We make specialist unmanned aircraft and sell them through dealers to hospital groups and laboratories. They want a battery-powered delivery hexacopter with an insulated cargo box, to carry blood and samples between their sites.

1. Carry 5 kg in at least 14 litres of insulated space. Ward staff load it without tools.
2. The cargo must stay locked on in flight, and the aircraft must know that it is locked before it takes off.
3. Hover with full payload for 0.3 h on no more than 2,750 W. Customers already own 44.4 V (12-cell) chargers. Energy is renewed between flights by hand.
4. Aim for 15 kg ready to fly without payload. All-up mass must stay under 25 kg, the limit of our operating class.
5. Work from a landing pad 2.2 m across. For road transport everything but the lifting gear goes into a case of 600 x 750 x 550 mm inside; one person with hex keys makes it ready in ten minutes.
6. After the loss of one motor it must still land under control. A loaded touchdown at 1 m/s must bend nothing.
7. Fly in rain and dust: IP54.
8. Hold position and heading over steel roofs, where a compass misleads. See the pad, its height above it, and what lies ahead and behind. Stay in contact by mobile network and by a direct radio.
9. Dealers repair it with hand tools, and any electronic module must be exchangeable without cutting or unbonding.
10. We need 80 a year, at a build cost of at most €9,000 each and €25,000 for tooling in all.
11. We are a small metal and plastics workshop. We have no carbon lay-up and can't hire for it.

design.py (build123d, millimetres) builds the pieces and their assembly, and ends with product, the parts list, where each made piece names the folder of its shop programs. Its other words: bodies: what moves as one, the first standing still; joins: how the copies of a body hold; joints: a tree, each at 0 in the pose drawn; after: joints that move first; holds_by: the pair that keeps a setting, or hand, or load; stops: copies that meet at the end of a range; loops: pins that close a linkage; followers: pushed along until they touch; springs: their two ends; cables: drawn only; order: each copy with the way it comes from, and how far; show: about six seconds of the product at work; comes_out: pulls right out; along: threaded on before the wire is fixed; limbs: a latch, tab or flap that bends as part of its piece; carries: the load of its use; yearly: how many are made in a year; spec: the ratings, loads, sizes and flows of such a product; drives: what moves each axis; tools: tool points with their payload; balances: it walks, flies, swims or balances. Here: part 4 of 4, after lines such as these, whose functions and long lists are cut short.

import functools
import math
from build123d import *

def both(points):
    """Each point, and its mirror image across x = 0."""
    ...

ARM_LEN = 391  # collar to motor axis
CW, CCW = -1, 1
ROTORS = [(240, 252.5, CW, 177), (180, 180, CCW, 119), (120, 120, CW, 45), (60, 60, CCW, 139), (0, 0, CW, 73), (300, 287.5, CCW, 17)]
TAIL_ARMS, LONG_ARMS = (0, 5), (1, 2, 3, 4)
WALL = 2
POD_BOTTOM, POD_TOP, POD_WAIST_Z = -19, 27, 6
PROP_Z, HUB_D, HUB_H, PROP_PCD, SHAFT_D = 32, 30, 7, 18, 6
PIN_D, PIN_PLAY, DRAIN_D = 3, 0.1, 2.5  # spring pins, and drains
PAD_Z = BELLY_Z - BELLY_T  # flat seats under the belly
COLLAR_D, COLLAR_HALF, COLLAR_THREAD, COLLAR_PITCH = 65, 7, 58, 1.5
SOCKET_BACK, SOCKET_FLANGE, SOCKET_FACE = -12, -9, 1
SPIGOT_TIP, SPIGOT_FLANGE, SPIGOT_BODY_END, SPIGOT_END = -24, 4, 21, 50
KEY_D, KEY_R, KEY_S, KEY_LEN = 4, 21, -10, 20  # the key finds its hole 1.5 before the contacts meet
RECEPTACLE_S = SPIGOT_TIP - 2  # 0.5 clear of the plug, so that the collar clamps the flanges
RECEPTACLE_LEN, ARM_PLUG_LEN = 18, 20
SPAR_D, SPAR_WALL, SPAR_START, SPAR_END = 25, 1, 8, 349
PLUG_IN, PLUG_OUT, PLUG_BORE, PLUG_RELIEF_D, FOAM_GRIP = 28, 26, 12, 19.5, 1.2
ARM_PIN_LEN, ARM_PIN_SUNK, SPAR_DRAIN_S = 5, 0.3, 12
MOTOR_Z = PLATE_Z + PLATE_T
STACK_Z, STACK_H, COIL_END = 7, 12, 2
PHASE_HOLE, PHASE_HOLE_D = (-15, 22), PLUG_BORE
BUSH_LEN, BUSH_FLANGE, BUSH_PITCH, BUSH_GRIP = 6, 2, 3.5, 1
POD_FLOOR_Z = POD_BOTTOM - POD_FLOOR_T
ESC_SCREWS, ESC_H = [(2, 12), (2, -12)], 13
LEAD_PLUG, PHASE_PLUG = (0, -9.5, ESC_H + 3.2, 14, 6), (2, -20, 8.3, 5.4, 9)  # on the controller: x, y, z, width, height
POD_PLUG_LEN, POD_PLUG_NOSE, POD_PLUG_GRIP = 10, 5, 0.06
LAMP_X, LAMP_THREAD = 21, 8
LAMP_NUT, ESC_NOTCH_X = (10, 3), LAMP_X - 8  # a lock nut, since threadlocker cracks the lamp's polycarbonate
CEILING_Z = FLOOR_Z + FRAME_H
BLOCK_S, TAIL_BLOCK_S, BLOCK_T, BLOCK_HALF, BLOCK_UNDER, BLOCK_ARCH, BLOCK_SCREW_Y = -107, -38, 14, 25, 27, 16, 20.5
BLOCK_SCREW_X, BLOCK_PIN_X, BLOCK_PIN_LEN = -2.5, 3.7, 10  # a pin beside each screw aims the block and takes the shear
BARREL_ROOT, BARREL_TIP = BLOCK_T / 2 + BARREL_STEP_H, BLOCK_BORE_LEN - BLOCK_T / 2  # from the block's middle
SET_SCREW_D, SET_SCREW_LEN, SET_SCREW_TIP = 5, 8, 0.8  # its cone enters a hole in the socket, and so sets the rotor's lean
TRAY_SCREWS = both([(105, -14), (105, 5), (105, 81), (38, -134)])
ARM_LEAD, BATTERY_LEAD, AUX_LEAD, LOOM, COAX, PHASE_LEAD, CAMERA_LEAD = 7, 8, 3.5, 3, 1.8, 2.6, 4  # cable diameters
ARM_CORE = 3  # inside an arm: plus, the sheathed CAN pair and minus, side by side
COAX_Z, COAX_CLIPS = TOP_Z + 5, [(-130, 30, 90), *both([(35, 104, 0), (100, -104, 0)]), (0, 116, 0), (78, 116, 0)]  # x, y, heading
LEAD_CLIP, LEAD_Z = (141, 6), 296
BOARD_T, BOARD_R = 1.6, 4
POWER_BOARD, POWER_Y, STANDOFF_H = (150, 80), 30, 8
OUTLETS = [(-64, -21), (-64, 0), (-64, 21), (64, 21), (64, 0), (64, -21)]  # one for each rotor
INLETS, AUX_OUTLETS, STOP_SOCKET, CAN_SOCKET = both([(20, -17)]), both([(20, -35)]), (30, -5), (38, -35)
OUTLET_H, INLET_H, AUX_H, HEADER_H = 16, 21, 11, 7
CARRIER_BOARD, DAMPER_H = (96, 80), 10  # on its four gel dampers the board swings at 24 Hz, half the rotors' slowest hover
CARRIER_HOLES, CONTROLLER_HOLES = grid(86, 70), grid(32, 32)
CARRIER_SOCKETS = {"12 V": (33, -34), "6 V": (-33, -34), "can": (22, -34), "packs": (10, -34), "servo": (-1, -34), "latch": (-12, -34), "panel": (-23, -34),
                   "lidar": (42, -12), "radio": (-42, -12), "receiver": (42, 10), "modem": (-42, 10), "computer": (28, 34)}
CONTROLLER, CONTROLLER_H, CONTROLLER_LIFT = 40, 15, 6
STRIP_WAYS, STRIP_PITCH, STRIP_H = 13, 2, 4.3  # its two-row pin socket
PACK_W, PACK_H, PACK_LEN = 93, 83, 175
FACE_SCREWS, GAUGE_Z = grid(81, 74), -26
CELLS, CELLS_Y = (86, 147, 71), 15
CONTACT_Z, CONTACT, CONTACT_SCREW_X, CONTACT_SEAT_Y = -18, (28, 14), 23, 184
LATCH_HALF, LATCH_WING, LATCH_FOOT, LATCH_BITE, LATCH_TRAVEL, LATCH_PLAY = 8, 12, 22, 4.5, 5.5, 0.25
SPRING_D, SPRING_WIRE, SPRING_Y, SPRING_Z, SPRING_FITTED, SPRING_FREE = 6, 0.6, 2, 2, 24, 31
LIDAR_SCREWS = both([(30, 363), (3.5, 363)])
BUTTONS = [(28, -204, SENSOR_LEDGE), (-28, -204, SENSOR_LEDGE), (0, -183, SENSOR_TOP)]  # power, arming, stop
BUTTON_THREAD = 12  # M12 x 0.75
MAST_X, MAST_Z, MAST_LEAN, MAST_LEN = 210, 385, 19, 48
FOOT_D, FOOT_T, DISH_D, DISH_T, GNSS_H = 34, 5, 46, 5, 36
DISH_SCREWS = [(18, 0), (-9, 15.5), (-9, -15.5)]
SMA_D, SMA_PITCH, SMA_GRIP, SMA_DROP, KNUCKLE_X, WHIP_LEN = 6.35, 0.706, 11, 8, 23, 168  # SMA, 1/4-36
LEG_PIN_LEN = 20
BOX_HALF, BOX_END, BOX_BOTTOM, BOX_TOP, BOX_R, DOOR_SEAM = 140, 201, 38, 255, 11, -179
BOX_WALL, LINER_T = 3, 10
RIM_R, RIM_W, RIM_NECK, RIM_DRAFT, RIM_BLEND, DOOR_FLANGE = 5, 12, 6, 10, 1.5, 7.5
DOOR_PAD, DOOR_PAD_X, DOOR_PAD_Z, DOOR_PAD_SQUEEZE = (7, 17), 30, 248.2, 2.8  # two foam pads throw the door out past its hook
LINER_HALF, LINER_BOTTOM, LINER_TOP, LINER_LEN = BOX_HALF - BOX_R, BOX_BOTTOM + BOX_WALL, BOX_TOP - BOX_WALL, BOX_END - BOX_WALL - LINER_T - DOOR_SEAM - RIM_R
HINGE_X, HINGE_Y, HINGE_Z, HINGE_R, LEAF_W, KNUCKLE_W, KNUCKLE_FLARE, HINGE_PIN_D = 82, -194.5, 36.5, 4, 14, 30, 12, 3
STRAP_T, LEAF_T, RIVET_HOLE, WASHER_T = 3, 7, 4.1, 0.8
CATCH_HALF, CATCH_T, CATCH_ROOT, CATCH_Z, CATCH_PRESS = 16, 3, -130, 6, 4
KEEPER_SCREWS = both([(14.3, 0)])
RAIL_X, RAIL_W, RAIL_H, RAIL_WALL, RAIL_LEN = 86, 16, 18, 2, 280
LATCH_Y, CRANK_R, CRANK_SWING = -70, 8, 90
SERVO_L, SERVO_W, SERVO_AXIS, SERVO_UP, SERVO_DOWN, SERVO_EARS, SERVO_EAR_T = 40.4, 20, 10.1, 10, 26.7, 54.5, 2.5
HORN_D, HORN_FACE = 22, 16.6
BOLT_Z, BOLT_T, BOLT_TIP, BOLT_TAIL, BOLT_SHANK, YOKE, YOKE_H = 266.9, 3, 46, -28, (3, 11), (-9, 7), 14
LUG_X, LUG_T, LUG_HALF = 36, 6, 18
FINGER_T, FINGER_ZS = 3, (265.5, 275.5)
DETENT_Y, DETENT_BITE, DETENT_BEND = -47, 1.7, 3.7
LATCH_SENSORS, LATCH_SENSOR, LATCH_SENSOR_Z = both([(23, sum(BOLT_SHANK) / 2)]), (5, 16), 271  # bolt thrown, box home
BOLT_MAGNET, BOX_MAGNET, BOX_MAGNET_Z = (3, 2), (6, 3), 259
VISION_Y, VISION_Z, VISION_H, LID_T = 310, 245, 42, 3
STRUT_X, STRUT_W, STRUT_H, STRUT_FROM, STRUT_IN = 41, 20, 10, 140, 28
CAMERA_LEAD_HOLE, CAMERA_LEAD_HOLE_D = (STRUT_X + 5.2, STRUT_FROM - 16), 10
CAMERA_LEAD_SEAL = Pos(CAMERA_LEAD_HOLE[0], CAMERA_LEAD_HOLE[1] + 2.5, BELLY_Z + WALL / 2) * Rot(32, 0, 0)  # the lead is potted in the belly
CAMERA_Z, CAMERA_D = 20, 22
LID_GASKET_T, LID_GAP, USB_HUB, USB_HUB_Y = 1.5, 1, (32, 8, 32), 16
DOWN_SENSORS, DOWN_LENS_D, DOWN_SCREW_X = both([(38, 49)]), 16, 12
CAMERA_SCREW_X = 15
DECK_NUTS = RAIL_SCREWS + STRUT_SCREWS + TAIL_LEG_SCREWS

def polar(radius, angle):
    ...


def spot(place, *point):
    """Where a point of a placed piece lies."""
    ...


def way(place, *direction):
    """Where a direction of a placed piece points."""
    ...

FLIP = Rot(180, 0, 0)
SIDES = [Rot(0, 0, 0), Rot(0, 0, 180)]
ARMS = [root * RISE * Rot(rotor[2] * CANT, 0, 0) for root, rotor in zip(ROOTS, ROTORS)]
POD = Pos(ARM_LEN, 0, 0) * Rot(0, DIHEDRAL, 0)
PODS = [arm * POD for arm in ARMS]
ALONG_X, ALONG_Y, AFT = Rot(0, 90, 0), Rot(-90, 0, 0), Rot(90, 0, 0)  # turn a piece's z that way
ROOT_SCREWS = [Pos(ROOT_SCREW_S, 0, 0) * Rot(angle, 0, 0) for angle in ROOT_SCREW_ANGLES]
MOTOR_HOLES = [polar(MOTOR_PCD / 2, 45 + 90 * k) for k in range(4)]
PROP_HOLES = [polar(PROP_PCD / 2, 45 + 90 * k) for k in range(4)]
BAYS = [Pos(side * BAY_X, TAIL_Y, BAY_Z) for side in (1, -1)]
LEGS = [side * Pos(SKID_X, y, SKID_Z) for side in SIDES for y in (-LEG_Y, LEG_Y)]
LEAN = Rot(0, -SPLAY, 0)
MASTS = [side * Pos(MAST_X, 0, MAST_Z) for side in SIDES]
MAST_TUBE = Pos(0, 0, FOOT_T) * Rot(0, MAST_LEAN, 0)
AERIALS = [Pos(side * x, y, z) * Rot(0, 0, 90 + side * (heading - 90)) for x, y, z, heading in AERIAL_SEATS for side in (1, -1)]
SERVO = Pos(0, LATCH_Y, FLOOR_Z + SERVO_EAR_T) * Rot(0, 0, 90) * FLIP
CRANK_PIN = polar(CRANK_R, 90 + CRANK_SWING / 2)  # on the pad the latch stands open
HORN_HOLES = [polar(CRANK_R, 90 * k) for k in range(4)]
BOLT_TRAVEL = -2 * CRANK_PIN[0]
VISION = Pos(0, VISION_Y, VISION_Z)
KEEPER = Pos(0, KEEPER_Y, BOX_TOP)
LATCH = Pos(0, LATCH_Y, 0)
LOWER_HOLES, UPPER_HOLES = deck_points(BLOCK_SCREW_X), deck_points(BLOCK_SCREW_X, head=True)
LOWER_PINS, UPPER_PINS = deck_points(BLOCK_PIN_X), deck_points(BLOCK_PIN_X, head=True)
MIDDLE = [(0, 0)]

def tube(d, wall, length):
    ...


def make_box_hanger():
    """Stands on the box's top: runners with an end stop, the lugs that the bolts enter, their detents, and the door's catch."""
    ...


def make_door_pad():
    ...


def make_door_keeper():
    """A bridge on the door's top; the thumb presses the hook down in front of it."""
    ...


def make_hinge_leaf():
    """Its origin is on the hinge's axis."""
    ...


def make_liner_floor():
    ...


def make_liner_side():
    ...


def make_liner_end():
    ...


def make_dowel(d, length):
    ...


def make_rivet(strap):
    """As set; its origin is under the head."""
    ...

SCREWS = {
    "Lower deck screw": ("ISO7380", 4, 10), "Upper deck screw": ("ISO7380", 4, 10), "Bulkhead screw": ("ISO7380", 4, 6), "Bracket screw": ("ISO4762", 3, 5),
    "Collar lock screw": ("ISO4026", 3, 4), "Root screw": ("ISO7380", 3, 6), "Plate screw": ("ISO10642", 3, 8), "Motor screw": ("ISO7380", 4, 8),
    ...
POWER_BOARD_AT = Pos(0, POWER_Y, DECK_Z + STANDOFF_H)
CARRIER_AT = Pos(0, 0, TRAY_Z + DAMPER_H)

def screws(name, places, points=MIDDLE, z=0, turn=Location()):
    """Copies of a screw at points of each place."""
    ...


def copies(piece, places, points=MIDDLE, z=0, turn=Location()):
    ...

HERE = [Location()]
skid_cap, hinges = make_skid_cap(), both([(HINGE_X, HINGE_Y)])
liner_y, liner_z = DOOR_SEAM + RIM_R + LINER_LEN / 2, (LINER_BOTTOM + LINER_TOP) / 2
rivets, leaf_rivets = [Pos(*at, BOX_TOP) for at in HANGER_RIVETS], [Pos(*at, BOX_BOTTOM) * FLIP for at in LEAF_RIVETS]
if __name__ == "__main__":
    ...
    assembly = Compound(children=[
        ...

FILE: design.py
        *copies(make_door_pad(), [Pos(-LINER_T / 2, 0, 0)], both([(DOOR_PAD_X, DOOR_SEAM + DOOR_PAD_SQUEEZE - DOOR_PAD[1] / 2)]), DOOR_PAD_Z, ALONG_X),  # Door pad
        KEEPER * make_door_keeper(),  # Door keeper-1
        *screws("Keeper screw", [KEEPER], KEEPER_SCREWS, -WALL, FLIP),  # Keeper screw
        *copies(make_hinge_leaf(), HERE, hinges, HINGE_Z),  # Hinge leaf
        *copies(make_dowel(HINGE_PIN_D, KNUCKLE_W), [Pos(-KNUCKLE_W / 2, 0, 0)], hinges, HINGE_Z, ALONG_X),  # Hinge pin
        Pos(0, 0, BOX_TOP) * make_box_hanger(),  # Box hanger-1
        LATCH * Pos(*LATCH_SENSORS[1], BOX_MAGNET_Z) * make_dowel(*BOX_MAGNET),  # Box magnet-1
        *copies(make_rivet(STRAP_T), rivets, z=STRAP_T),  # Rivet
        *copies(make_rivet(LEAF_T), leaf_rivets, z=LEAF_T),  # Leaf rivet
        *copies(tube(9, 2.35, WASHER_T), rivets + leaf_rivets, z=-BOX_WALL - WASHER_T),  # Rivet washer
        *copies(make_liner_floor(), [Pos(0, liner_y, z) for z in (LINER_BOTTOM, LINER_TOP - LINER_T)]),  # Liner floor
        *copies(make_liner_side(), [Pos(x, liner_y, liner_z) for x in (LINER_HALF - LINER_T, -LINER_HALF)], turn=ALONG_X),  # Liner side
        *copies(make_liner_end(), [Pos(0, y, liner_z) for y in (BOX_END - BOX_WALL, DOOR_SEAM - RIM_NECK)], turn=AFT),  # Liner end
    ])


# ---- The product

X, Y, Z = [1, 0, 0], [0, 1, 0], [0, 0, 1]
LEFT, TAIL, BELOW = [-1, 0, 0], [0, -1, 0], [0, 0, -1]
SOCKETS = [f"Short socket-{TAIL_ARMS.index(k) + 1}" if k in TAIL_ARMS else f"Long socket-{LONG_ARMS.index(k) + 1}" for k in range(6)]
SOCKET_BLOCKS = ["Tail block left-1", *[f"Root block {sense}-{n}" for n in (1, 2) for sense in ("CCW", "CW")], "Tail block right-1"]
SOCKET_SHELLS = ["Shell left-1"] * 2 + ["Shell nose-1"] * 2 + ["Shell right-1"] * 2
PROPELLERS = [f"Propeller {'CW' if rotor[2] == CW else 'CCW'}-{k // 2 + 1}" for k, rotor in enumerate(ROTORS)]
FLANKS = ["Shell right-1", "Shell left-1"]


def named(piece, count=1, batch=0, first=1):
    """The names of a batch of copies."""
    return [f"{piece}-{first + batch * count + n}" for n in range(count)]


def made(name, material, finish, **more):
    return {name: {"folder": name.lower().replace(" ", "_"), "material": material, "finish": finish, **more}}


def bought(name, sold_as, material, finish, grams, threads=None, **more):
    return {name: {"bought": sold_as, "material": material, "finish": finish, "grams": grams, **({"threads": threads} if threads else {}), **more}}


def thread(male, d, pitch, start, end):
    return [{"male": male, "d": d, "pitch": pitch, "from": list(start), "to": list(end)}]


def tapped(points, d, pitch, z0, z1):
    return [thread(False, d, pitch, (x, y, z0), (x, y, z1))[0] for x, y in points]


def put(names, source=None, travel=30):
    names = [names] if isinstance(names, str) else names
    return {"put": names, "from": source, "travel": travel} if source else {"put": names}


def tilted_in(name, at, axis, angle, shift):
    """A liner passes the box's neck aslant, and is turned into place."""
    return {"put": [name], "turn": {"at": at, "axis": axis, "angle": angle}, "path": [shift, [0, -2 * BOX_END, 0]]}


def arm_steps(k):
    """One arm, built on the bench and plugged in."""
    n, out, back, up, down = k + 1, way(ARMS[k], *X), way(ARMS[k], *LEFT), way(PODS[k], *Z), way(PODS[k], *BELOW)
    pins = named("Arm pin", 4, k)[1:]
    return [
        {"group": f"pod floor {n}", "steps": [put(f"Pod floor-{n}"), put(f"Navigation lamp-{n}", down), put(f"Lamp nut-{n}", up), put(f"Speed controller-{n}", up), put(named("Controller screw", 2, k), down),
                                              put([f"Lead plug-{n}", f"Phase plug-{n}"], way(PODS[k], *X))]},
        {"group": f"spar plug {n}", "steps": [put(f"Spar plug-{n}"), put(f"Cable bush-{n}", back, 35), put(f"Spar grommet-{n}", back)]},
        {"group": f"motor plate {n}", "steps": [put(f"Motor plate-{n}"), put(f"Cable bush-{n + 6}", up, 8), put(named("Pod pillar", 2, k), down), put(named("Pillar screw", 2, k), up)]},
        {"group": f"arm {n}", "steps": [
            put(f"Spigot-{n}"), put(f"Collar-{n}", out, 60), put(f"Spar-{n}", out, 60), put(f"@spar plug {n}", out, 40), put(pins, way(ARMS[k], *Y), 12),
            put(f"Arm plug-{n}", back), put(f"O-ring-{n}", back, 25),
            put(f"Arm shell-{n}", out, ARM_LEN), *[put(name, way(ARMS[k] * place, *Z), 10) for name, place in zip(named("Root screw", 4, k), ROOT_SCREWS)],
            put(f"@motor plate {n}", up, 50), put(named("Plate screw", 4, k), up),
            put([f"Motor base-{n}", f"Motor stator-{n}", *named("Motor bearing", 2, k), f"Motor bell-{n}"], up), put(named("Motor screw", 4, k), down, 35),
            put(f"@pod floor {n}", down), put(named("Pod screw", 2, k), down)]},
        put(f"@arm {n}", out, 50), put(f"Collar lock screw-{n}", way(ARMS[k], *BELOW), 8)]


def battery_steps(k):
    n = k + 1
    return [
        {"group": f"face {n}", "steps": [put(f"Battery face-{n}"), put(f"Latch spring-{n}", Z, 60), put(f"Battery latch-{n}", Z, 45), put(f"Charge gauge-{n}", TAIL, 50),
                                         *[put([f"Handle pin-{m}", f"Handle stud-{m}"], side, 40) for m, side in ((2 * n - 1, X), (2 * n, LEFT))]]},
        {"group": f"cells {n}", "steps": [put(f"Cell block-{n}"), put(f"Protection board-{n}", Y), put(named("Cell pad", 2, 2 * k), Z), put(named("Cell pad", 2, 2 * k + 1), BELOW)]},
        {"group": f"cap {n}", "steps": [put(f"Battery cap-{n}"), put(f"Battery socket-{n}", TAIL)]},
        {"group": f"battery {n}", "steps": [put(f"Battery case-{n}"), put(f"@cells {n}", Y, 180), put(f"@cap {n}", Y), put(f"@face {n}", TAIL), put(named("Face screw", 4, k), TAIL)]},
        put(f"@battery {n}", TAIL, 180)]


def gear_steps(k):
    """One skid with its two legs, and the brackets pushed down onto them."""
    n, up = k + 1, way(LEGS[2 * k] * LEAN, *Z)
    ends = [way(SIDES[k], *TAIL), way(SIDES[k], *Y)]
    steps = [put(f"Skid-{n}"), put(f"Tie eye-{n}", Y, 220), *[put(tee, end, 140) for tee, end in zip(named("Tee", 2, k), ends)],
             put(f"Tail skid cap-{n}", TAIL), put(f"Nose skid cap-{n}", Y), put(named("Leg", 2, k), up, 40), put(named("Leg bracket", 2, k), up),
             *[put(named("Leg pin", 2, 2 * k + leg), ends[leg]) for leg in (0, 1)], put(named("Bracket screw", 2, k), way(LEGS[2 * k] * LEAN, *X))]
    return {"group": f"skid {n}", "steps": steps}


# ---- Cables. A route lists (point, direction) from end to end.

def cable(d, finish, route, place=Location(), body="frame"):
    return {"d": d, "finish": finish, "through": [[body, spot(place, *point), list(Vector(way(place, *direction)).normalized())] for point, direction in route]}


def across(route):
    """The same route on the other side."""
    return [((-p[0], *p[1:]), (-v[0], *v[1:])) for p, v in route]


def on_power_board(at, height):
    return (spot(POWER_BOARD_AT, *at, BOARD_T + height), BELOW)


def on_carrier(socket, aside=0):
    x, y = CARRIER_SOCKETS[socket]
    return (spot(CARRIER_AT, x + aside, y, BOARD_T + HEADER_H), BELOW)


def up_to_carrier(socket, aside=0):
    """Up through the upper deck's window, and over into a socket on the carrier's tail edge."""
    (x, y, z), _ = end = on_carrier(socket, aside)
    return [((x, y - 2 * LOOP_R, CEILING_Z - 6), Z), ((x, y - 2 * LOOP_R, z), Z), ((x, y - LOOP_R, z + LOOP_R), Y), end]


def clipped(k, direction):
    return ((*COAX_CLIPS[k][:2], COAX_Z), direction)


def out_of_socket(k):
    return [(spot(ARMS[k], s, 0, 0), way(ARMS[k], *LEFT)) for s in (RECEPTACLE_S - RECEPTACLE_LEN, TAIL_BLOCK_S - BARREL_TIP if k in TAIL_ARMS else BLOCK_S - BLOCK_T / 2)]


def arm_core(y):
    """Along the spar, and in a loop over the speed controller that lets the pod's floor down by 40."""
    x, middle, z = LEAD_PLUG[0] + POD_PLUG_LEN, LEAD_PLUG[1] + LOOP_R, POD_BOTTOM + LEAD_PLUG[2]
    loop = [((x, middle + LOOP_R + y, z), X), ((x + LOOP_R + y, middle, z), TAIL), ((x, LEAD_PLUG[1] - y, z), LEFT)]
    return [*[((s, y, 0), X) for s in (SPIGOT_TIP + ARM_PLUG_LEN, SPAR_END + PLUG_OUT)], *[(spot(POD, *point), way(POD, *direction)) for point, direction in loop]]


def phase_lead(k):
    """Down from the coils, and round the speed controller to its plug, with as much slack."""
    (x, y), z = PHASE_HOLE, POD_BOTTOM + PHASE_PLUG[2] + k * PHASE_LEAD
    return [*[((x + k * BUSH_PITCH, y, height), BELOW) for height in (MOTOR_Z + STACK_Z - COIL_END, MOTOR_Z - BUSH_LEN)], ((x + 12, y, z), X), ((16, y, z), X), ((28, 10, z), TAIL), ((28, -8, z), TAIL),
            *[((end, PHASE_PLUG[1], z), LEFT) for end in (16, PHASE_PLUG[0] + POD_PLUG_LEN)]]


LOOP_R = 13
NOSE_FEED = [*out_of_socket(3), ((58, 76, 333), (0.2, -1, 0)), on_power_board(OUTLETS[3], OUTLET_H)]
SIDE_FEED = [*out_of_socket(4), ((86, 19, 333), (-2, 1, 0)), on_power_board(OUTLETS[4], OUTLET_H)]
TAIL_FEED = [*out_of_socket(5), ((162.2, -50, 315), (0, 1, -0.5)), ((164.5, -18, 300), (0, 1, -0.3)), ((*LEAD_CLIP, LEAD_Z), LEFT), ((88, 3, 332), (-1, 0.2, 0.1)), on_power_board(OUTLETS[5], OUTLET_H)]
BATTERY_FEED = [(spot(BAYS[0], -CONTACT[0] / 2, CONTACT_SEAT_Y + 9.5, CONTACT_Z), LEFT), ((38, -7, 341), (-1, 0.8, 0.1)), on_power_board(INLETS[0], INLET_H)]
PACK_LOOM = [(spot(BAYS[0], -6, CONTACT_SEAT_Y + 6, CONTACT_Z + CONTACT[1] / 2), Z), ((80, -20, 352), LEFT), ((36, -26, 354), (-1, -0.3, 0))]
CONVERTER_FEED = [((34, -58, 292), Y), ((22, -19, 317), (-0.15, 1, 0)), on_power_board(AUX_OUTLETS[0], AUX_H)]
CONVERTER_OUT = [((50, -58, 292), Y), ((49, -44, 307), Z), *up_to_carrier("12 V")]
MODULE_LOOM = [((68, 30, 380.5), LEFT), ((57, 28, 393.5), Z), ((49.5, 19, 405.5), (-5, -6, 0)), on_carrier("receiver")]
MAST_COAX = [*[(spot(MASTS[0] * MAST_TUBE, 0, 0, at), way(MAST_TUBE, *BELOW)) for at in (MAST_LEN + DISH_T + 0.3, -19)], ((192, 0, 362), LEFT), ((154, 0, 380), LEFT)]
SIDE_COAX = [(spot(AERIALS[2], 0, 0, SMA_GRIP + 4), Z), ((193, 8, 311), (-0.6, 1, 0.4)), ((172, 28, 340), (-0.3, 0.1, 1)), ((164, 29, 372), (-0.3, 0, 1)), ((150, 34, 381), (-1, 0.5, 0))]
TAIL_COAX = [(spot(AERIALS[0], 0, 0, SMA_GRIP + 4), Z), ((200, -169, 310), (-1, -0.3, 0)), ((189, -170, 303), (-0.3, 0.4, -1)), ((186, -158, 297), (-0.1, 1, 0)),
             ((190, -104, 303), (0.1, 1, 0.4)), ((190, -86, 335), (-0.2, 0, 1)), ((162, -104, 374), (-0.7, 0, 1)), ((148, -104, COAX_Z), LEFT), clipped(3, LEFT), ((28, -104, 381), LEFT)]
HUB_FACE = USB_HUB_Y + USB_HUB[1] / 2
POWER, SIGNAL, RADIO_LEAD = "red rubber", "black rubber", "#b08050 plastic"
CABLES = [
    *[cable(ARM_CORE, POWER if k > 0 else SIGNAL, arm_core(k * BUSH_PITCH), arm) for arm in ARMS for k in (1, 0, -1)],
    *[cable(PHASE_LEAD, SIGNAL, phase_lead(k), pod) for pod in PODS for k in (-1, 0, 1)],
    *[cable(1.6, SIGNAL, [((LAMP_X, 0, POD_FLOOR_Z + 6), Z), ((ESC_NOTCH_X, 0, POD_FLOOR_Z + 14), LEFT)], pod) for pod in PODS],
    *[cable(d, finish, route) for d, finish, right in (
        (ARM_LEAD, POWER, NOSE_FEED), (ARM_LEAD, POWER, SIDE_FEED), (ARM_LEAD, POWER, TAIL_FEED), (BATTERY_LEAD, POWER, BATTERY_FEED),
        (AUX_LEAD, POWER, CONVERTER_FEED), (AUX_LEAD, POWER, CONVERTER_OUT), (LOOM, SIGNAL, MODULE_LOOM), (COAX, RADIO_LEAD, TAIL_COAX)) for route in (right, across(right))],
    # satellite antennas to the receiver, side whips to the modem
    cable(COAX, RADIO_LEAD, [*MAST_COAX, ((112, 22, 380), LEFT)]),
    cable(COAX, RADIO_LEAD, [*across(MAST_COAX), clipped(0, Y), ((-130, 76, COAX_Z), Y), ((-102, 104, COAX_Z), X), clipped(2, X), clipped(1, X), ((78, 104, COAX_Z), X), ((104, 74, 382), TAIL)]),
    cable(COAX, RADIO_LEAD, [*across(SIDE_COAX), ((-112, 44, 382), X)]),
    cable(COAX, RADIO_LEAD, [*SIDE_COAX, ((134, 88, COAX_Z), Y), ((106, 116, COAX_Z), LEFT), clipped(6, LEFT), clipped(5, LEFT), ((-76, 116, 382), LEFT), ((-102, 90, 385), TAIL), ((-102, 74, 384), TAIL)]),
    # bus, packs, latch sensors and servo, lidar, radio, computer and buttons
    cable(2, SIGNAL, [*PACK_LOOM, *up_to_carrier("packs", 1.5)]),
    cable(2, SIGNAL, [*across(PACK_LOOM), ((0, -39, 354), (1, -1, 0)), *up_to_carrier("packs", -1.5)]),
    *[cable(2, SIGNAL, [(spot(LATCH, *at, LATCH_SENSOR_Z + LATCH_SENSOR[1]), Z), *way_up, *up_to_carrier("latch", aside)])
      for at, way_up, aside in zip(LATCH_SENSORS, ([((8, -66, 328), (-1, 0, 0.7))], []), (2, -2))],
    cable(LOOM, SIGNAL, [(on_power_board(CAN_SOCKET, HEADER_H)[0], Z), ((30, -28, 328), (-0.4, -1, 0.7)), *up_to_carrier("can")]),
    cable(LOOM, SIGNAL, [(spot(SERVO, SERVO_AXIS, 0, 5 - SERVO_DOWN), Y), ((0, -48, 321), Z), *up_to_carrier("servo")]),
    cable(LOOM, SIGNAL, [((24, -188, 350), Y), ((36, -90, 350), Y), ((37, -68, 374), Z), ((42, -27, 408), Y), on_carrier("lidar")]),
    cable(LOOM, SIGNAL, [((-24, -88, 382.5), Y), ((-42, -58, 393.5), (-0.2, 1, 0.6)), ((-42, -25, 406.5), Y), on_carrier("radio")]),
    cable(LOOM, SIGNAL, [((42, 62, 387.5), X), ((55, 49, 396.5), (0, -1, 0.5)), ((41, 35, 405.5), LEFT), on_carrier("computer")]),
    cable(LOOM, SIGNAL, [((-42, 66, 381), LEFT), ((-68, 66, 381), LEFT)]),
    *[cable(2, SIGNAL, [((x, y + BUTTON_THREAD / 2, z - 8), Y), ((CARRIER_SOCKETS["panel"][0] + aside, -74, 352), Y), *up_to_carrier("panel", aside)]) for (x, y, z), aside in zip(BUTTONS, (2, -2))],
    cable(2, POWER, [(spot(Pos(*BUTTONS[2]), 0, 0, -10), BELOW), ((-2, -180, 368), BELOW), ((2, -156, 345), Y), ((8, -50, 342), Y), ((20, 10, 352), (0.6, 1, 0)), ((30, 25, 332), BELOW), on_power_board(STOP_SOCKET, HEADER_H)]),
    # the cameras' lead runs down through both decks and along the right strut, beside its screws, to the hub
    cable(CAMERA_LEAD, SIGNAL, [((32, 85, 388), Y), ((40, 111, 388), (0.3, 1, 0)), ((44, 126, 372), BELOW), ((*CAMERA_LEAD_HOLE, PAD_Z + 11), BELOW),
                                (spot(CAMERA_LEAD_SEAL), way(CAMERA_LEAD_SEAL, *BELOW)), *[((CAMERA_LEAD_HOLE[0], y, PAD_Z - STRUT_H / 2), Y) for y in (STRUT_FROM, VISION_Y + 33)],
                                (spot(VISION, 29, 50, 28), LEFT), *[(spot(VISION, 12, y, 29), TAIL) for y in (33, HUB_FACE)]]),

    cable(2.5, SIGNAL, [((0, y, CAMERA_Z), Y) for y in (HUB_FACE, 56)], VISION),
    *[cable(2.5, SIGNAL, [((side * 8, HUB_FACE, 10), Y), ((side * 23, 44, 10), (side, 0, 0))], VISION) for side in (1, -1)],
    # inside each battery: a flat tab from each pole of the cells to the protection board, two leads on to the socket, and the gauge's lead between the lower pads, potted in the wall
    *[cable(d, finish, route, bay, f"battery {k + 1}") for k, bay in enumerate(BAYS) for d, finish, route in (
        *[(1, colour, [((x, CELLS_Y + CELLS[1], -12), Y), ((x, 168.5, -7), Z), ((x, CELLS_Y + CELLS[1] + BOARD_T, -2), TAIL)]) for x, colour in ((35, POWER), (-35, SIGNAL))],
        *[(4.5, colour, [((x, 166, -1.5), BELOW), ((x, 166, CONTACT_Z + CONTACT[1] / 2), BELOW)]) for x, colour in ((9, POWER), (-9, SIGNAL))],
        (2, SIGNAL, [((22, 163.5, -6), BELOW), ((22, 167, -24), BELOW), ((9, 170, -34.5), LEFT), *[((0, y, -37.5), TAIL) for y in (161, 12.5)], ((0, -4, GAUGE_Z), TAIL)]))],
]

ALUMINIUM, SHEET, TUBING, NYLON = "aluminium 6061-T6", "aluminium 5052-H32", "aluminium 7075-T6", "PA12"
WHITE, ORANGE, BLACK, ANODISED = "#f4f3ef paint", "#f56a14 paint", "#232427 plastic", "#26272a anodised"
MOTOR = "brushless outrunner motor 6012, 130 KV, 24N28P, 44.4 V 30 A peak, 20 A continuous, on two 696 ball bearings"
SERVO_SOLD = "hobby servo standard 60 g, digital, 180 deg, 2 N m, with round aluminium horn"
WHIP = "hinged whip antenna, 700 to 2700 MHz, SMA"

product = {
    "name": "Delivery hexacopter with cargo box",
    "yearly": 80,
    "pieces": {
        **{name: entry for piece in ("Shell right", "Shell left", "Shell tail", "Shell nose", "Roof cover", "Sensor block") for name, entry in made(piece, NYLON, WHITE).items()},
        **{name: entry for piece in ("Box door", "Hinge leaf") for name, entry in made(piece, NYLON, ORANGE).items()},
        **{name: entry for piece in ("Battery tunnel", "Battery case", "Battery cap", "Battery face", "Battery latch", "Mast foot", "Mast dish", "Vision housing", "Vision lid", "Tee", "Tie eye", "Latch housing", "Box hanger",
                                     "Door keeper", "Coax clip", "Lead clip", "USB clamp", "Sensor clamp")
           for name, entry in made(piece, NYLON, BLACK).items()},
        **{name: entry for piece in ("Root block CW", "Root block CCW", "Tail block left", "Tail block right", "Leg bracket", "Spar plug", "Motor plate", "Pod floor", "Hub plate", "Cargo rail", "Mast tube", "Lower deck", "Upper deck",
                                     "Avionics tray", "Latch cover")
           for name, entry in made(piece, ALUMINIUM, ANODISED).items()},
        **{name: entry for piece in ("Spar", "Leg", "Skid", "Cross tie") for name, entry in made(piece, TUBING, ANODISED).items()},
        **made("Belly panel", "ABS", "#f4f3ef plastic"),
        **made("Arm shell", "PA6", WHITE),
        **made("Cargo box", "HDPE", "#f56a14 plastic"),
        **made("Bulkhead", SHEET, ANODISED),
        **made("Nose strut", ALUMINIUM, "aluminium"),
        **made("Pod pillar", ALUMINIUM, "aluminium"),
        **made("Rail spacer", ALUMINIUM, "aluminium"),
        **made("Spar grommet", "foam", "light grey foam"),
        **made("Door pad", "foam", "light grey foam"),
        **{name: entry for piece in ("Cell pad", "Contact gasket", "Lid gasket", "Mast gasket") for name, entry in made(piece, "foam", "black foam").items()},
        **made("Spigot", ALUMINIUM, "aluminium"),
        **made("Collar", ALUMINIUM, "aluminium", threads=thread(False, COLLAR_THREAD, COLLAR_PITCH, (-COLLAR_HALF, 0, 0), (SOCKET_FACE, 0, 0))),
        **made("Long socket", ALUMINIUM, "aluminium", threads=thread(True, COLLAR_THREAD, COLLAR_PITCH, (SOCKET_FACE, 0, 0), (SOCKET_FLANGE + 3, 0, 0))),
        **made("Short socket", ALUMINIUM, "aluminium", threads=thread(True, COLLAR_THREAD, COLLAR_PITCH, (SOCKET_FACE, 0, 0), (SOCKET_FLANGE + 3, 0, 0))),
        **made("Cargo bolt", "stainless steel 304", "stainless steel"),
        **made("Latch spring", "stainless steel 304", "stainless steel"),
        **made("Tail skid cap", "rubber EPDM", "#e0402e rubber", folder="skid_cap"),
        **made("Nose skid cap", "rubber EPDM", "black rubber", folder="skid_cap"),
        **made("Liner floor", "foam", "light grey foam"),
        **made("Liner side", "foam", "light grey foam"),
        **made("Liner end", "foam", "light grey foam"),
        **made("Power board", "FR4", "green"),
        **made("Carrier board", "FR4", "green"),

        **{name: {"bought": f"{standard} {'' if standard == 'TAPPING' else 'M'}{d}x{length}", "finish": "blackened steel" if name in ("Root screw", "Collar lock screw", "Face screw", "Foot screw") else "stainless steel"}
           for name, (standard, d, length) in SCREWS.items()},
        "Deck nut": {"bought": "CLINCH M4"}, "Bulkhead nut": {"bought": "CLINCH M4"}, "Module nut": {"bought": "CLINCH M3"}, "Tray nut": {"bought": "CLINCH M3"}, "Standoff": {"bought": f"STANDOFF M3x{STANDOFF_H}"},
        "Roof insert": {"bought": "INSERT M3x6"}, "O-ring": {"bought": "ORING 30x2"},
        **bought("Key pin", f"hardened dowel pin {KEY_D} m6 x {KEY_LEN}, steel, ISO 8734", "hardened steel", "steel", 2),
        **bought("Leg pin", f"slotted spring pin ISO 8752 {PIN_D} x {LEG_PIN_LEN}, heavy duty, stainless", "stainless steel", "stainless steel", 0.7),
        **bought("Block pin", f"slotted spring pin ISO 8752 {PIN_D} x {BLOCK_PIN_LEN}, heavy duty, stainless", "stainless steel", "stainless steel", 0.33),
        **bought("Arm pin", f"slotted spring pin ISO 8752 {PIN_D} x {ARM_PIN_LEN}, heavy duty, stainless", "stainless steel", "stainless steel", 0.17),
        **bought("Socket set screw", f"cone-point set screw ISO 4027 M{SET_SCREW_D} x {SET_SCREW_LEN}, stainless", "stainless steel", "stainless steel", 0.9,
                 thread(True, SET_SCREW_D, 0.8, (0, 0, 0), (0, 0, (SET_SCREW_D - SET_SCREW_TIP) / 2 - SET_SCREW_LEN))),
        "Handle pin": {"bought": "ISO2338 5x16"}, "Handle stud": {"bought": "ISO2338 4x10"}, "Hinge pin": {"bought": f"ISO2338 {HINGE_PIN_D}x{KNUCKLE_W}"},
        "Bolt magnet": {"bought": "MAGNET {}x{}".format(*BOLT_MAGNET)}, "Box magnet": {"bought": "MAGNET {}x{}".format(*BOX_MAGNET)},
        **bought("Motor base", MOTOR, "aluminium", ANODISED, 22, tapped(MOTOR_HOLES, 4, 0.7, 0, 5.5)),
        **bought("Motor stator", MOTOR, "electrical steel and copper", "copper", 175),
        **bought("Motor bearing", MOTOR, "bearing steel", "steel", 4),
        **bought("Motor bell", MOTOR, "aluminium, steel and magnets", ANODISED, 95, tapped(PROP_HOLES, 3, 0.5, PROP_Z - MOTOR_Z, 20)),
        **bought("Propeller CW", "carbon propeller 24 x 7.2 inch, clockwise", "carbon fibre", "#62656b plastic", 65),
        **bought("Propeller CCW", "carbon propeller 24 x 7.2 inch, anticlockwise", "carbon fibre", "#62656b plastic", 65),
        **bought("Speed controller", "potted brushless speed controller, IP67, for 12S, 100 V 40 A, sensorless, isolated CAN, 12 V lamp output", "aluminium", "dark grey paint", 30, tapped(ESC_SCREWS, 3, 0.5, 0, 6)),
        **bought("Lead plug", "sealed keyed cable plug, 2 x 40 A and 2 signal contacts", "PA6", "yellow plastic", 2.5),
        **bought("Phase plug", "sealed keyed cable plug, 3 x 30 A", "PA6", "yellow plastic", 2),
        **bought("Navigation lamp", "LED navigation lamp 12 V 0.5 W, M8 x 0.75", "PC", "light grey plastic", 3, thread(True, LAMP_THREAD, 0.75, (0, 0, 0), (0, 0, 6))),
        **bought("Lamp nut", "panel nut M8 x 0.75", "brass", "nickel", 1, tapped(MIDDLE, LAMP_THREAD, 0.75, 0, LAMP_NUT[1])),
        **bought("Cable bush", "flanged three-hole sealing bush for a 12 mm hole", "rubber EPDM", "black rubber", 1),
        **bought("Bung", "flanged silicone bung for a 7 mm hole", "silicone", "white rubber", 0.3),
        **bought("Deck grommet", "rubber grommet for a 10 mm hole, 10 x 7, 1.5 mm panel", "rubber", "black rubber", 0.7),
        **bought("Rivet", "blind rivet 4 x 12, dome, aluminium, grip 6.5 to 8.5", "aluminium", "aluminium", 0.9, set=True),
        **bought("Leaf rivet", "blind rivet 4 x 16, dome, aluminium, grip 10.5 to 12.5", "aluminium", "aluminium", 1.1, set=True),
        "Rivet washer": {"bought": "ISO7089 M4"},
        **bought("Arm plug", "round blind-mate plug with keyway and potted back, 2 x 40 A and 3 signal pins", "PBT", "yellow plastic", 10),
        **bought("Arm receptacle", "round blind-mate receptacle with keyway, 2 x 40 A and 3 signal contacts, floating", "PBT", "yellow plastic", 13),
        **bought("Cell block", "semi-solid lithium-ion pouch cell block 12S, 44.4 V 11 Ah, 5C, 10C peak, with thermistor", "lithium-ion", "aluminium", 1950),
        **bought("Protection board", "12S battery protection board, 52 V 100 A, with 125 A fuse, two-way high-side MOSFET pair, pre-charge, balancer, shunt, CAN and wake input", "FR4", "green plastic", 30),
        **bought("Battery socket", "six-blade battery socket with 3 signal contacts, 60 V 100 A", "PBT", "black plastic", 10),
        **bought("Bay plug", "six-blade battery plug with 3 signal pins and flange, side entry, 60 V 100 A", "PBT", "black plastic", 12),
        **bought("Charge gauge", "four-LED charge gauge, 12S", "PC", "grey plastic", 2),
        **bought("Flight controller", "flight controller module, 5 V 2.5 W, two inertial units, barometer and compass", "aluminium", "orange paint", 40, tapped(CONTROLLER_HOLES, 3, 0.5, 0, 6)),
        **bought("Controller socket", f"pin header, female 2x{STRIP_WAYS}, {STRIP_PITCH} mm pitch, {STRIP_H} mm high", "PBT", "black plastic", 1),
        **bought("Controller spacer", f"aluminium round spacer M3 x {CONTROLLER_LIFT}, plain, outside 6", "aluminium", "aluminium", 0.33),
        **bought("Computer", "companion computer with fan, 12 V 10 W", "aluminium", ANODISED, 95),
        **bought("Satellite receiver", "dual-antenna RTK satellite receiver, 5 V 1.5 W", "aluminium", ANODISED, 45),
        **bought("Modem", "cellular modem with identification beacon, 12 V 3 W", "aluminium", ANODISED, 45),
        **bought("Radio", "telemetry radio, 12 V 3 W", "aluminium", ANODISED, 50),
        **bought("Converter 12 V", "DC-DC converter, 100 V in, 12 V 3 A out", "aluminium", "aluminium", 25),
        **bought("Converter 6 V", "DC-DC converter, 100 V in, 6 V 5 A out", "aluminium", "aluminium", 25),
        **bought("Damper", "waisted silicone gel mount 8 x 10 M3, 0.5 N/mm, stud and tapped hole", "steel and silicone", "light blue rubber", 2, thread(True, 3, 0.5, (0, 0, 0), (0, 0, -4.5)) + tapped(MIDDLE, 3, 0.5, DAMPER_H, DAMPER_H - 5)),
        **bought("Lidar", "twin-lens lidar rangefinder, 5 V 1 W", "ABS", "black plastic", 50, tapped(LIDAR_SCREWS, 2, 0.4, 0, -4.5)),
        **bought("Forward camera", "cased USB camera with wide lens, 5 V 1 W", "aluminium", ANODISED, 40, tapped(both([(CAMERA_SCREW_X, 0)]), 2, 0.4, 0, -5)),
        **bought("Landing camera", "cased USB camera, global shutter, 5 V 1 W", "aluminium", ANODISED, 18, tapped(both([(DOWN_SCREW_X, 0)]), 2, 0.4, 0, -5)),
        **bought("Rangefinder", "cased USB laser rangefinder, 5 V 0.5 W", "aluminium", ANODISED, 15, tapped(both([(DOWN_SCREW_X, 0)]), 2, 0.4, 0, -5)),
        **bought("USB hub", "cased three-port USB hub, 5 V 0.3 W", "ABS", "black plastic", 8),
        **bought("Latch sensor", "potted Hall sensor 5 x 16, IP67, 5 V, open collector", "PBT", "black plastic", 1),
        **bought("Push button", "sealed short push button 12 mm, momentary, 60 V 1 A", "aluminium", "dark grey plastic", 5, thread(True, BUTTON_THREAD, 0.75, (0, 0, 0), (0, 0, -10))),
        **bought("Stop button", "sealed short stop button 12 mm, latching, normally closed, 60 V 1 A", "aluminium", "dark grey plastic", 6, thread(True, BUTTON_THREAD, 0.75, (0, 0, 0), (0, 0, -10))),
        **bought("Button nut", "panel nut M12 x 0.75", "brass", "nickel", 1, tapped(MIDDLE, BUTTON_THREAD, 0.75, 0, 2)),
        **bought("Satellite antenna", "helical multi-band satellite antenna, 50 x 36", "ASA", "#2b2c30 plastic", 35, tapped(DISH_SCREWS, 3, 0.5, 0, 7)),
        **bought("Antenna socket", "right-angle SMA bulkhead socket", "brass", "brass", 8, thread(True, SMA_D, SMA_PITCH, (0, 0, 0), (0, 0, SMA_GRIP + 4)) + thread(True, SMA_D, SMA_PITCH, (11, 0, -SMA_DROP), (15.5, 0, -SMA_DROP))),
        **bought("Antenna nut", "SMA bulkhead nut 1/4-36", "brass", "brass", 0.5, tapped(MIDDLE, SMA_D, SMA_PITCH, 0, 2)),
        **bought("Antenna knuckle", WHIP, "brass and ABS", "black plastic", 4, thread(False, SMA_D, SMA_PITCH, (11, 0, 0), (16.2, 0, 0))),
        **bought("Whip", WHIP, "ABS", "black plastic", 12),
        **bought("Whip rivet", WHIP, "brass", "nickel", 0.8),
        **bought("Servo case", SERVO_SOLD, "PA6-GF30", "black plastic", 58.8),
        **bought("Servo output", SERVO_SOLD, "brass", "brass", 1.2),
        **bought("Servo horn", SERVO_SOLD, "aluminium", "aluminium", 4, tapped(HORN_HOLES, 3, 0.5, HORN_FACE, HORN_FACE - 4.5)),
        **bought("Vent", "membrane vent with a 6 mm stem", "PA6", "black plastic", 1),
        **bought("Roof tape", "self-adhesive EPDM foam tape 4 x 1.5", "foam", "black rubber", 2),
    },
    "bodies": {
        "frame": ["Lower deck-1"],
        **{f"rotor {k + 1}": [f"Motor bell-{k + 1}", PROPELLERS[k], f"Hub plate-{k + 1}", *named("Propeller screw", 4, k)] for k in range(6)},
        "crank": ["Servo output-1", "Servo horn-1", *named("Crank pin", 2)],
        "bolt 1": ["Cargo bolt-1", "Bolt magnet-1"],
        "bolt 2": ["Cargo bolt-2"],
        "box": ["Cargo box-1", "Box hanger-1", "Box magnet-1", "Liner end-1", *named("Liner floor", 2), *named("Liner side", 2), *named("Hinge leaf", 2),
                *named("Rivet", 8), *named("Leaf rivet", 4), *named("Rivet washer", 12)],
        "door": ["Box door-1", "Liner end-2", "Door keeper-1", *named("Door pad", 2), *named("Keeper screw", 2), *named("Hinge pin", 2)],
        **{f"battery {k + 1}": [*[f"{piece}-{k + 1}" for piece in ("Battery case", "Battery cap", "Battery face", "Latch spring", "Cell block", "Protection board", "Battery socket", "Charge gauge")],
                                *named("Cell pad", 4, k), *named("Handle pin", 2, k), *named("Handle stud", 2, k), *named("Face screw", 4, k)] for k in (0, 1)},
        **{f"latch {n}": [f"Battery latch-{n}"] for n in (1, 2)},
    },
    "joins": [
        *[[nut, "Lower deck-1", "press"] for nut in named("Deck nut", len(DECK_NUTS)) + named("Module nut", 4) + named("Standoff", 6)],
        *[[nut, "Avionics tray-1", "press"] for nut in named("Module nut", 12, first=5)],
        *[[nut, "Upper deck-1", "press"] for nut in named("Tray nut", len(TRAY_SCREWS))],
        *[[nut, "Bulkhead-1", "press"] for nut in named("Bulkhead nut", 12)],
        *[[pin, SOCKET_BLOCKS[k], "press"] for batch, k in enumerate(2 * (LONG_ARMS + TAIL_ARMS)) for pin in named("Block pin", 2, batch)],
        # the skin is bonded with elastic polyurethane, since nylon moves on aluminium; all else with epoxy
        *[[half, other, "glue"] for half in FLANKS for other in ("Lower deck-1", "Upper deck-1", "Shell nose-1", "Shell tail-1", "Belly panel-1")],
        *[[f"Shell {panel}-1", "Lower deck-1", "glue"] for panel in ("nose", "tail")], *[[f"Shell {panel}-1", "Belly panel-1", "glue"] for panel in ("nose", "tail")],
        ["Shell tail-1", "Upper deck-1", "glue"], ["Roof tape-1", "Roof cover-1", "glue"], *[["Roof cover-1", half, "snap"] for half in FLANKS],
        *[[clip, "Upper deck-1", "glue"] for clip in named("Coax clip", len(COAX_CLIPS))], *[[clip, "Lower deck-1", "glue"] for clip in named("Lead clip", 2)],
        # a bead of silicone closes the belly round leg brackets, rail spacers and latch housing
        ["Sensor block-1", "Shell tail-1", "glue"], *[[f"Mast foot-{n}", FLANKS[n - 1], "glue"] for n in (1, 2)],
        *[[f"Bay plug-{n}", f"Battery tunnel-{n}", "glue"] for n in (1, 2)],
        *[[insert, shell, "press"] for insert, shell in zip(named("Roof insert", 8), FLANKS * 2 + ["Shell nose-1"] * 4)],
        *[join for k in range(6) for join in (
            [SOCKETS[k], SOCKET_BLOCKS[k], "glue"], [SOCKETS[k], SOCKET_SHELLS[k], "glue"], [f"Key pin-{k + 1}", SOCKETS[k], "press"], [f"Arm receptacle-{k + 1}", SOCKETS[k], "glue"],
            [f"Cable bush-{k + 1}", f"Spar plug-{k + 1}", "press"], [f"Cable bush-{k + 7}", f"Motor plate-{k + 1}", "press"],
            [f"Spar grommet-{k + 1}", f"Spar plug-{k + 1}", "press"], [f"Bung-{k + 1}", SOCKET_SHELLS[k], "press"],
            *[[pin, piece, "press"] for pin, piece in zip(named("Arm pin", 4, k), (SOCKETS[k], f"Spigot-{k + 1}", f"Spigot-{k + 1}", f"Spar plug-{k + 1}"))],
            *[[f"{plug}-{k + 1}", f"Speed controller-{k + 1}", "press"] for plug in ("Lead plug", "Phase plug")],
            *[[f"{one}-{k + 1}", f"{other}-{k + 1}", "glue"] for one, other in (("Arm plug", "Spigot"), ("Spar", "Spigot"), ("Spar plug", "Spar"))])],
        *[join for n in (1, 2) for join in (
            [f"Vent-{n}", FLANKS[n - 1], "glue"], [f"Battery tunnel-{n}", "Lower deck-1", "glue"], [f"Battery tunnel-{n}", "Upper deck-1", "glue"], [f"Tie eye-{n}", "Cross tie-1", "glue"],
            [f"Battery tunnel-{n}", "Shell tail-1", "glue"], *[[pad, f"{piece}-{n}", "glue"] for pad in named("Cell pad", 4, n - 1) for piece in ("Cell block", "Battery case")],
            [f"Door pad-{n}", "Box door-1", "glue"],
            [f"Hinge pin-{n}", "Box door-1", "glue"], *[[f"Liner floor-{n}", panel, "glue"] for panel in ("Liner end-1", *named("Liner side", 2))],
            [f"Tail skid cap-{n}", f"Skid-{n}", "press"], [f"Nose skid cap-{n}", f"Skid-{n}", "press"],
            *[[pin, f"Battery face-{n}", "glue"] for pin in named("Handle pin", 2, n - 1) + named("Handle stud", 2, n - 1)], *[[tee, f"Skid-{n}", "glue"] for tee in named("Tee", 2, n - 1)],
            *[[f"{one}-{n}", f"{other}-{n}", "glue"] for one, other in (("Battery cap", "Battery case"), ("Protection board", "Cell block"), ("Battery socket", "Battery cap"), ("Charge gauge", "Battery face"),
                                                                       ("Contact gasket", "Battery tunnel"), ("Mast tube", "Mast foot"), ("Mast dish", "Mast tube"), ("Tie eye", "Skid"))])],
        *[[f"Leg-{n}", f"{fitting}-{n}", "glue"] for n in range(1, 5) for fitting in ("Tee", "Leg bracket")],
        *[[pin, f"Leg-{k + 1}", "press"] for k in range(4) for pin in named("Leg pin", 2, k)],
        ["Liner end-2", "Box door-1", "glue"], ["Box magnet-1", "Box hanger-1", "glue"], ["Bolt magnet-1", "Cargo bolt-1", "glue"],
        ["Controller socket-1", "Carrier board-1", "solder"],
    ],
    "joints": [
        *[{"name": f"rotor {k + 1}", "type": "hinge", "on": "frame", "moves": f"rotor {k + 1}", "at": spot(pod, 0, 0, MOTOR_Z + 10), "axis": way(pod, 0, 0, ROTORS[k][2])} for k, pod in enumerate(PODS)],
        {"name": "cargo latch", "type": "hinge", "on": "frame", "moves": "crank", "at": spot(SERVO, 0, 0, SERVO_UP), "axis": BELOW, "range": [0, CRANK_SWING]},
        *[{"name": f"cargo bolt {k + 1}", "type": "slide", "on": "frame", "moves": f"bolt {k + 1}", "at": spot(Pos(0, LATCH_Y, BOLT_Z) * side, 22, sum(BOLT_SHANK) / 2, BOLT_T / 2), "axis": way(side, *X),
           "range": [0, BOLT_TRAVEL]} for k, side in enumerate(SIDES)],
        {"name": "box slide", "type": "slide", "on": "frame", "moves": "box", "at": [0, 0, PAD_Z - RAIL_H], "axis": TAIL, "range": [0, RAIL_LEN], "comes_out": True},
        {"name": "door", "type": "hinge", "on": "box", "moves": "door", "at": [0, HINGE_Y, HINGE_Z], "axis": X, "range": [0, 90], "after": {"door catch": CATCH_PRESS}, "holds_by": "hand"},
        *[{"name": f"battery slide {k + 1}", "type": "slide", "on": "frame", "moves": f"battery {k + 1}", "at": spot(bay, 0, PACK_LEN / 2, 0), "axis": TAIL, "range": [0, PACK_LEN],
           "after": {f"battery latch {k + 1}": LATCH_TRAVEL}, "comes_out": True} for k, bay in enumerate(BAYS)],
        *[{"name": f"battery latch {k + 1}", "type": "slide", "on": f"battery {k + 1}", "moves": f"latch {k + 1}", "at": spot(bay, 0, SPRING_Y, LATCH_FOOT + 8), "axis": BELOW, "range": [0, LATCH_TRAVEL]}
          for k, bay in enumerate(BAYS)],
    ],
    "stops": [
        {"joint": "box slide", "at": 0, "between": ["Box hanger-1", "Cargo rail-1"]},
        {"joint": "door", "at": 0, "between": ["Box door-1", "Cargo box-1"]}, {"joint": "door", "at": 90, "between": ["Box door-1", "Hinge leaf-1"]},
        *[stop for n in (1, 2) for stop in (
            {"joint": f"battery slide {n}", "at": 0, "between": [f"Battery face-{n}", "Shell tail-1"]},
            {"joint": f"battery latch {n}", "at": 0, "between": [f"Battery latch-{n}", f"Battery case-{n}"]},
            {"joint": f"battery latch {n}", "at": LATCH_TRAVEL, "between": [f"Battery latch-{n}", f"Battery face-{n}"]})],
    ],
    "loops": [{"between": [f"bolt {k + 1}", "crank"], "type": "slot", "at": spot(Pos(0, LATCH_Y, BOLT_Z) * side, *CRANK_PIN, BOLT_T / 2), "axis": Z, "along": [*polar(1, 180 - CRANK_SWING / 2), 0]}
              for k, side in enumerate(SIDES)],
    "limbs": [
        {"name": "door catch", "of": "Box hanger-1", "box": [[-CATCH_HALF - 1, -BOX_END - 3, -1], [CATCH_HALF + 1, CATCH_ROOT, 16]], "at": [0, CATCH_ROOT, BOX_TOP + CATCH_Z + CATCH_T / 2], "axis": X, "range": [0, CATCH_PRESS]},
        *[{"name": f"box detent {n}", "of": "Box hanger-1", "at": [x, LATCH_Y - LUG_HALF, sum(FINGER_ZS) / 2], "axis": axis, "range": [0, DETENT_BEND],
           "box": [[x - LUG_T, LATCH_Y + DETENT_Y - 2, FINGER_ZS[0] - BOX_TOP - 1], [x + LUG_T, LATCH_Y - LUG_HALF, PAD_Z - BOX_TOP]]}
          for n, x, axis in ((1, LUG_X + FINGER_T / 2, Z), (2, -LUG_X - FINGER_T / 2, BELOW))],
    ],
    "followers": [{"joint": f"box detent {n}", "between": [f"box detent {n}", "Latch housing-1"], "toward": -1} for n in (1, 2)],
    "springs": [{"copy": f"Latch spring-{k + 1}", "from": [f"battery {k + 1}", spot(bay, 0, SPRING_Y, SPRING_Z)], "to": [f"latch {k + 1}", spot(bay, 0, SPRING_Y, SPRING_Z + SPRING_FITTED)]} for k, bay in enumerate(BAYS)],
    "drives": [
        # 130 KV gives 0.073 N m an ampere: 20 A rated, 30 A peak. With the payload a rotor hovers at 36 N, 3300 rpm and 1.1 N m, a tail rotor at up to 1.24 N m; at 4700 rpm it gives 72 N
        *[{"joint": f"rotor {n}", "by": [f"Motor stator-{n}", f"Motor bell-{n}"], "rated": 1.45, "peak": 2.2, "speed": 28200, "brake": False} for n in range(1, 7)],
        {"joint": "cargo latch", "by": ["Servo case-1", "Servo output-1"], "rated": 0.6, "peak": 1.8, "speed": 330, "brake": False},
    ],
    "tools": [{"on": "Cargo box-1", "at": [0, 0, (BOX_BOTTOM + BOX_TOP) / 2], "payload_kg": 5}],
    "balances": True,
    "carries": [{"on": ["Cargo box-1"], "newtons": 50}],
    # Rails
    #   44.4 V: two 12S packs in parallel, 100 A each, on two 10 AWG PTFE cores to an XT90 inlet of the power board; 62 A in a loaded hover, 93 A at the motors' rating, 185 A for seconds
    #     a pack's fuse and MOSFET pair pass current both ways, so it takes the rotors' braking and is charged through its blades; it stays off if the other pack differs by 1 V
    #   12 V 3 A: right converter, behind a 5 A fuse, to the carrier board; computer with its fan, modem and radio, each behind a resettable fuse
    #   6 V 5 A: left converter, behind a 5 A fuse of its own, through the carrier board to the latch servo
    #   5 V 3 A: step-down converter on the carrier board; satellite receiver, lidar and latch sensors, each behind a resettable fuse
    #   flight controller and CAN transceivers: from both the 5 V and the 6 V rail, through a diode each
    # Loads and inputs
    #   each motor: 40 A sensorless controller in its pod, three 14 AWG PTFE phases on a keyed plug; two 12 AWG cores behind a 30 A fuse and the CAN pair on another; no brake or encoder
    #   each lamp: 12 V output of the controller beside it
    #   each pack: reports current, cell volts and temperature on a second CAN bus; the flight controller arms only if both packs answer
    #   latch servo: pulse output of the flight controller; latch sensors, box home and bolt thrown: two inputs, and with a box ordered it arms only on both
    #   lidar, receiver, radio, modem and computer: a serial port each, in one loom with their supply
    #   forward camera, landing camera and rangefinder: data and 5 V from the hub in the vision unit, on the computer's USB port
    #   power button: wakes the packs, which are dead until then and once drawn; held on the ground, it has the flight controller send them to sleep. Arming button: an input
    #   stop button: in the gate feed of the power board's four MOSFETs; pressed, it cuts all six drives and leaves the avionics on
    #     in the air the flight controller bridges it, so that a chattering contact or a broken lead stops nothing; the radio's switch output cuts the same feed from afar at any time
    "cables": CABLES,
    "order": [
        put("Lower deck-1"), put(named("Deck nut", len(DECK_NUTS)) + named("Standoff", 6), Z), put(named("Module nut", 4), BELOW), put(["Deck grommet-1", *named("Lead clip", 2)], Z),
        put(SOCKET_BLOCKS, Z), put(named("Block pin", len(LOWER_PINS)), BELOW), put(named("Lower deck screw", len(LOWER_HOLES)), BELOW),
        {"group": "bulkhead", "steps": [put("Bulkhead-1"), put(named("Bulkhead nut", 8), Z, 10), put(named("Bulkhead nut", 4, 2), BELOW, 10)]},
        put("@bulkhead", Z, 100), put(named("Bulkhead screw", 4, 1), BELOW),
        *[step for n in (1, 2) for step in (
            {"group": f"bay {n}", "steps": [put(f"Battery tunnel-{n}"), put(f"Bay plug-{n}", Y), put(named("Bay plug screw", 2, n - 1), Y), put(f"Contact gasket-{n}", TAIL, 190)]}, put(f"@bay {n}", Z, 100))],
        {"group": "upper deck", "steps": [put("Upper deck-1"), put(named("Tray nut", len(TRAY_SCREWS)), BELOW), put(named("Coax clip", len(COAX_CLIPS)), Z)]}, put("@upper deck", Z),
        put(named("Block pin", len(UPPER_PINS), 1), Z), put(named("Upper deck screw", len(UPPER_HOLES)) + named("Bulkhead screw", 4), Z),
        put("Shell tail-1", TAIL, 70),
        *[step for k, (half, out) in enumerate(zip(FLANKS, (X, LEFT))) for step in (
            {"group": f"flank {k + 1}", "steps": [put(half), put(named("Roof insert", 4)[k::2], Z), put([f"Vent-{k + 1}", *named("Antenna socket", 4)[k::2]], BELOW),
                                                 {"put": named("Antenna nut", 4)[k::2], "path": [[0, 0, 10], [-100 * out[0], 0, 0]]}]},
            put(f"@flank {k + 1}", out, 110))],
        put("Shell nose-1", Y, 110), put(named("Roof insert", 4, 1), Z),
        put("Belly panel-1", BELOW),
        *[step for k, arm in enumerate(ARMS) for step in (
            {"group": f"socket {k + 1}", "steps": [put(SOCKETS[k]), put(f"Key pin-{k + 1}", way(arm, *X)), put(f"Arm pin-{4 * k + 1}", way(arm, *Y), 12), put(f"Arm receptacle-{k + 1}", way(arm, *X), 60)]},
            put(f"@socket {k + 1}", way(arm, *X), 120))],
        *[put(f"Socket set screw-{k + 1}", way(arm, *BELOW), 45) for k, arm in enumerate(ARMS)], put(named("Bung", 6), BELOW),
        # from here on, all goes in through the hatch or from outside, and comes out the same way
        put("Power board-1", Z, 140), put(named("Board screw", 6), Z, 140), put(["Converter 12 V-1", "Converter 6 V-1"], Z, 140), put(named("Module screw", 4), Z, 140),
        {"group": "bolt", "steps": [put("Cargo bolt-1"), put("Bolt magnet-1", Z)]},
        put(["Servo case-1", "Servo output-1"], Z, 150), put("Latch housing-1", BELOW), put(named("Latch sensor", 2), Z, 150), put("Sensor clamp-1", Z, 150), put(named("Servo screw", 4), Z, 150), put("Servo horn-1", BELOW), put(named("Crank pin", 2), BELOW),
        put("@bolt", BELOW), put("Cargo bolt-2", BELOW), put("Latch cover-1", BELOW), put(named("Cover screw", 4), BELOW),
        {"group": "flight controller", "steps": [put("Carrier board-1"), put(["Controller socket-1", *named("Controller spacer", 4)], Z), put("Flight controller-1", Z), put(named("Flight controller screw", 4), BELOW)]},
        {"group": "tray", "steps": [put("Avionics tray-1"), put(named("Module nut", 12, first=5), BELOW), put(named("Damper", 4), Z), put("@flight controller", Z), put(named("Board screw", 4, first=7), Z),
                                    put(["Computer-1", "Satellite receiver-1", "Modem-1", "Radio-1"], Z, 40), put(named("Module screw", 8, first=5), Z, 40)]},
        put("@tray", Z, 60), put(named("Tray screw", len(TRAY_SCREWS)), Z, 60),
        {"group": "sensor block", "steps": [put("Sensor block-1"), put([*named("Push button", 2), "Stop button-1"], Z, 45), {"put": named("Button nut", 3), "path": [[0, 0, -12], [0, 50, 0]]},
                                            put("Lidar-1", Y, 50), put(named("Lidar screw", 4), TAIL)]},
        put("@sensor block", TAIL, 45), put(named("Sensor block screw", 2), BELOW),
        put(named("Mast foot", 2), Z), put(named("Foot screw", 6), Z),
        *[step for k, mast in enumerate(MASTS) for step in (
            put(f"Mast tube-{k + 1}", way(mast * MAST_TUBE, *Z)),
            {"group": f"mast head {k + 1}", "steps": [put(f"Mast dish-{k + 1}"), put(f"Mast gasket-{k + 1}", Z), put(f"Satellite antenna-{k + 1}", Z), put(named("Dish screw", 3, k), BELOW)]}, put(f"@mast head {k + 1}", way(mast * MAST_TUBE, *Z)))],
        put(named("Rail spacer", 6), BELOW), put(named("Cargo rail", 2) + named("Nose strut", 2), BELOW), put(named("Rail screw", 6) + named("Strut screw", 4), BELOW),
        {"group": "vision unit", "steps": [put("Vision housing-1"), {"put": ["Forward camera-1"], "path": [[0, -24, 0], [0, 0, 50]]}, put(named("Camera screw", 2), Y),
                                           put(["Landing camera-1", "Rangefinder-1", "USB hub-1"], Z, 50), put(named("Camera screw", 4, first=3), BELOW),
                                           put("USB clamp-1", Z, 50), put(named("USB clamp screw", 2), Z, 50)]},
        put("@vision unit", Y, 40), put(named("Sleeve screw", 2), Z, 40), put("Lid gasket-1", Z), put("Vision lid-1", Z), put(named("Lid screw", 4), Z),
        gear_steps(0), gear_steps(1),
        {"group": "landing gear", "steps": [put("Cross tie-1"), put("@skid 1", X), put("@skid 2", LEFT), put(named("Tie screw", 2), Z)]}, put("@landing gear", BELOW, 50),
        put(named("Tail leg screw", 4) + named("Nose leg screw", 4), BELOW),
        *[step for k in range(6) for step in arm_steps(k)],
        *[put([f"Antenna knuckle-{k + 1}", f"Whip-{k + 1}", f"Whip rivet-{k + 1}"], way(aerial, *X), 12) for k, aerial in enumerate(AERIALS)],
        {"group": "roof", "steps": [put("Roof cover-1"), put("Roof tape-1", BELOW)]}, put("@roof", Z, 100), put(named("Roof screw", 8), Z),
        *[step for k, pod in enumerate(PODS) for step in (put(PROPELLERS[k], way(pod, *Z)), put(f"Hub plate-{k + 1}", way(pod, *Z)), put(named("Propeller screw", 4, k), way(pod, *Z)))],
        *battery_steps(0), *battery_steps(1),
        {"group": "door", "steps": [put("Box door-1"), put("Door keeper-1", Z), put(named("Keeper screw", 2), BELOW), put(["Liner end-2", *named("Door pad", 2)], Y)]},
        {"group": "box", "steps": [put("Cargo box-1"), put(named("Hinge leaf", 2), BELOW), put("Box hanger-1", Z), put("Box magnet-1", Z),
                                   *[{"put": washers, "path": [[0, 0, lift], [0, -340, 0]]} for washers, lift in ((named("Rivet washer", 8), -25), (named("Rivet washer", 4, 2), 25))],
                                   put(named("Rivet", 8), Z), put(named("Leaf rivet", 4), BELOW),
                                   tilted_in("Liner end-1", [0, BOX_END - BOX_WALL, LINER_BOTTOM + LINER_T], X, 40, [0, -20, 25]),
                                   tilted_in("Liner floor-1", [LINER_HALF, 0, LINER_BOTTOM + LINER_T], Y, 30, [-15, 0, 35]), tilted_in("Liner floor-2", [-LINER_HALF, 0, LINER_TOP - LINER_T], Y, 30, [15, 0, -35]),
                                   *[tilted_in(f"Liner side-{n}", [side * (LINER_HALF - LINER_T), 0, LINER_BOTTOM + LINER_T], Y, -side * 40, [-side * 40, 0, 20]) for n, side in ((1, 1), (2, -1))],
                                   put("@door", TAIL), put("Hinge pin-1", X, 80), put("Hinge pin-2", LEFT, 80)]},
        put("@box", TAIL, 460),
    ],
    "show": [
        {"move": {"box slide": 150, "door catch": CATCH_PRESS}, "seconds": 0.8},
        {"move": {"door": 90}, "seconds": 0.8},
        {"move": {"door": 0}, "seconds": 0.7},
        {"move": {"box slide": 0, "door catch": 0}, "seconds": 0.7},
        {"move": {"cargo latch": CRANK_SWING}, "seconds": 0.4},
        {"move": {f"rotor {n}": 1800 for n in range(1, 7)}, "seconds": 3, "steady": True},
    ],
    "spec": {"grams": 15000, "volts": 44.4, "watts": 2750, "ip": 54, "run_hours": 0.3, "size": [None, None, 476],
             "loads": [{"on": "Motor plate-5", "newtons": 72, "way": Z}, {"on": "Motor plate-6", "newtons": 72, "way": Z}],
             "work": [{"drive": "cargo latch", "by": "motor", "out": "cargo bolt 1", "travel": round(BOLT_TRAVEL, 1), "newtons": 20, "rated": 600}]},
}
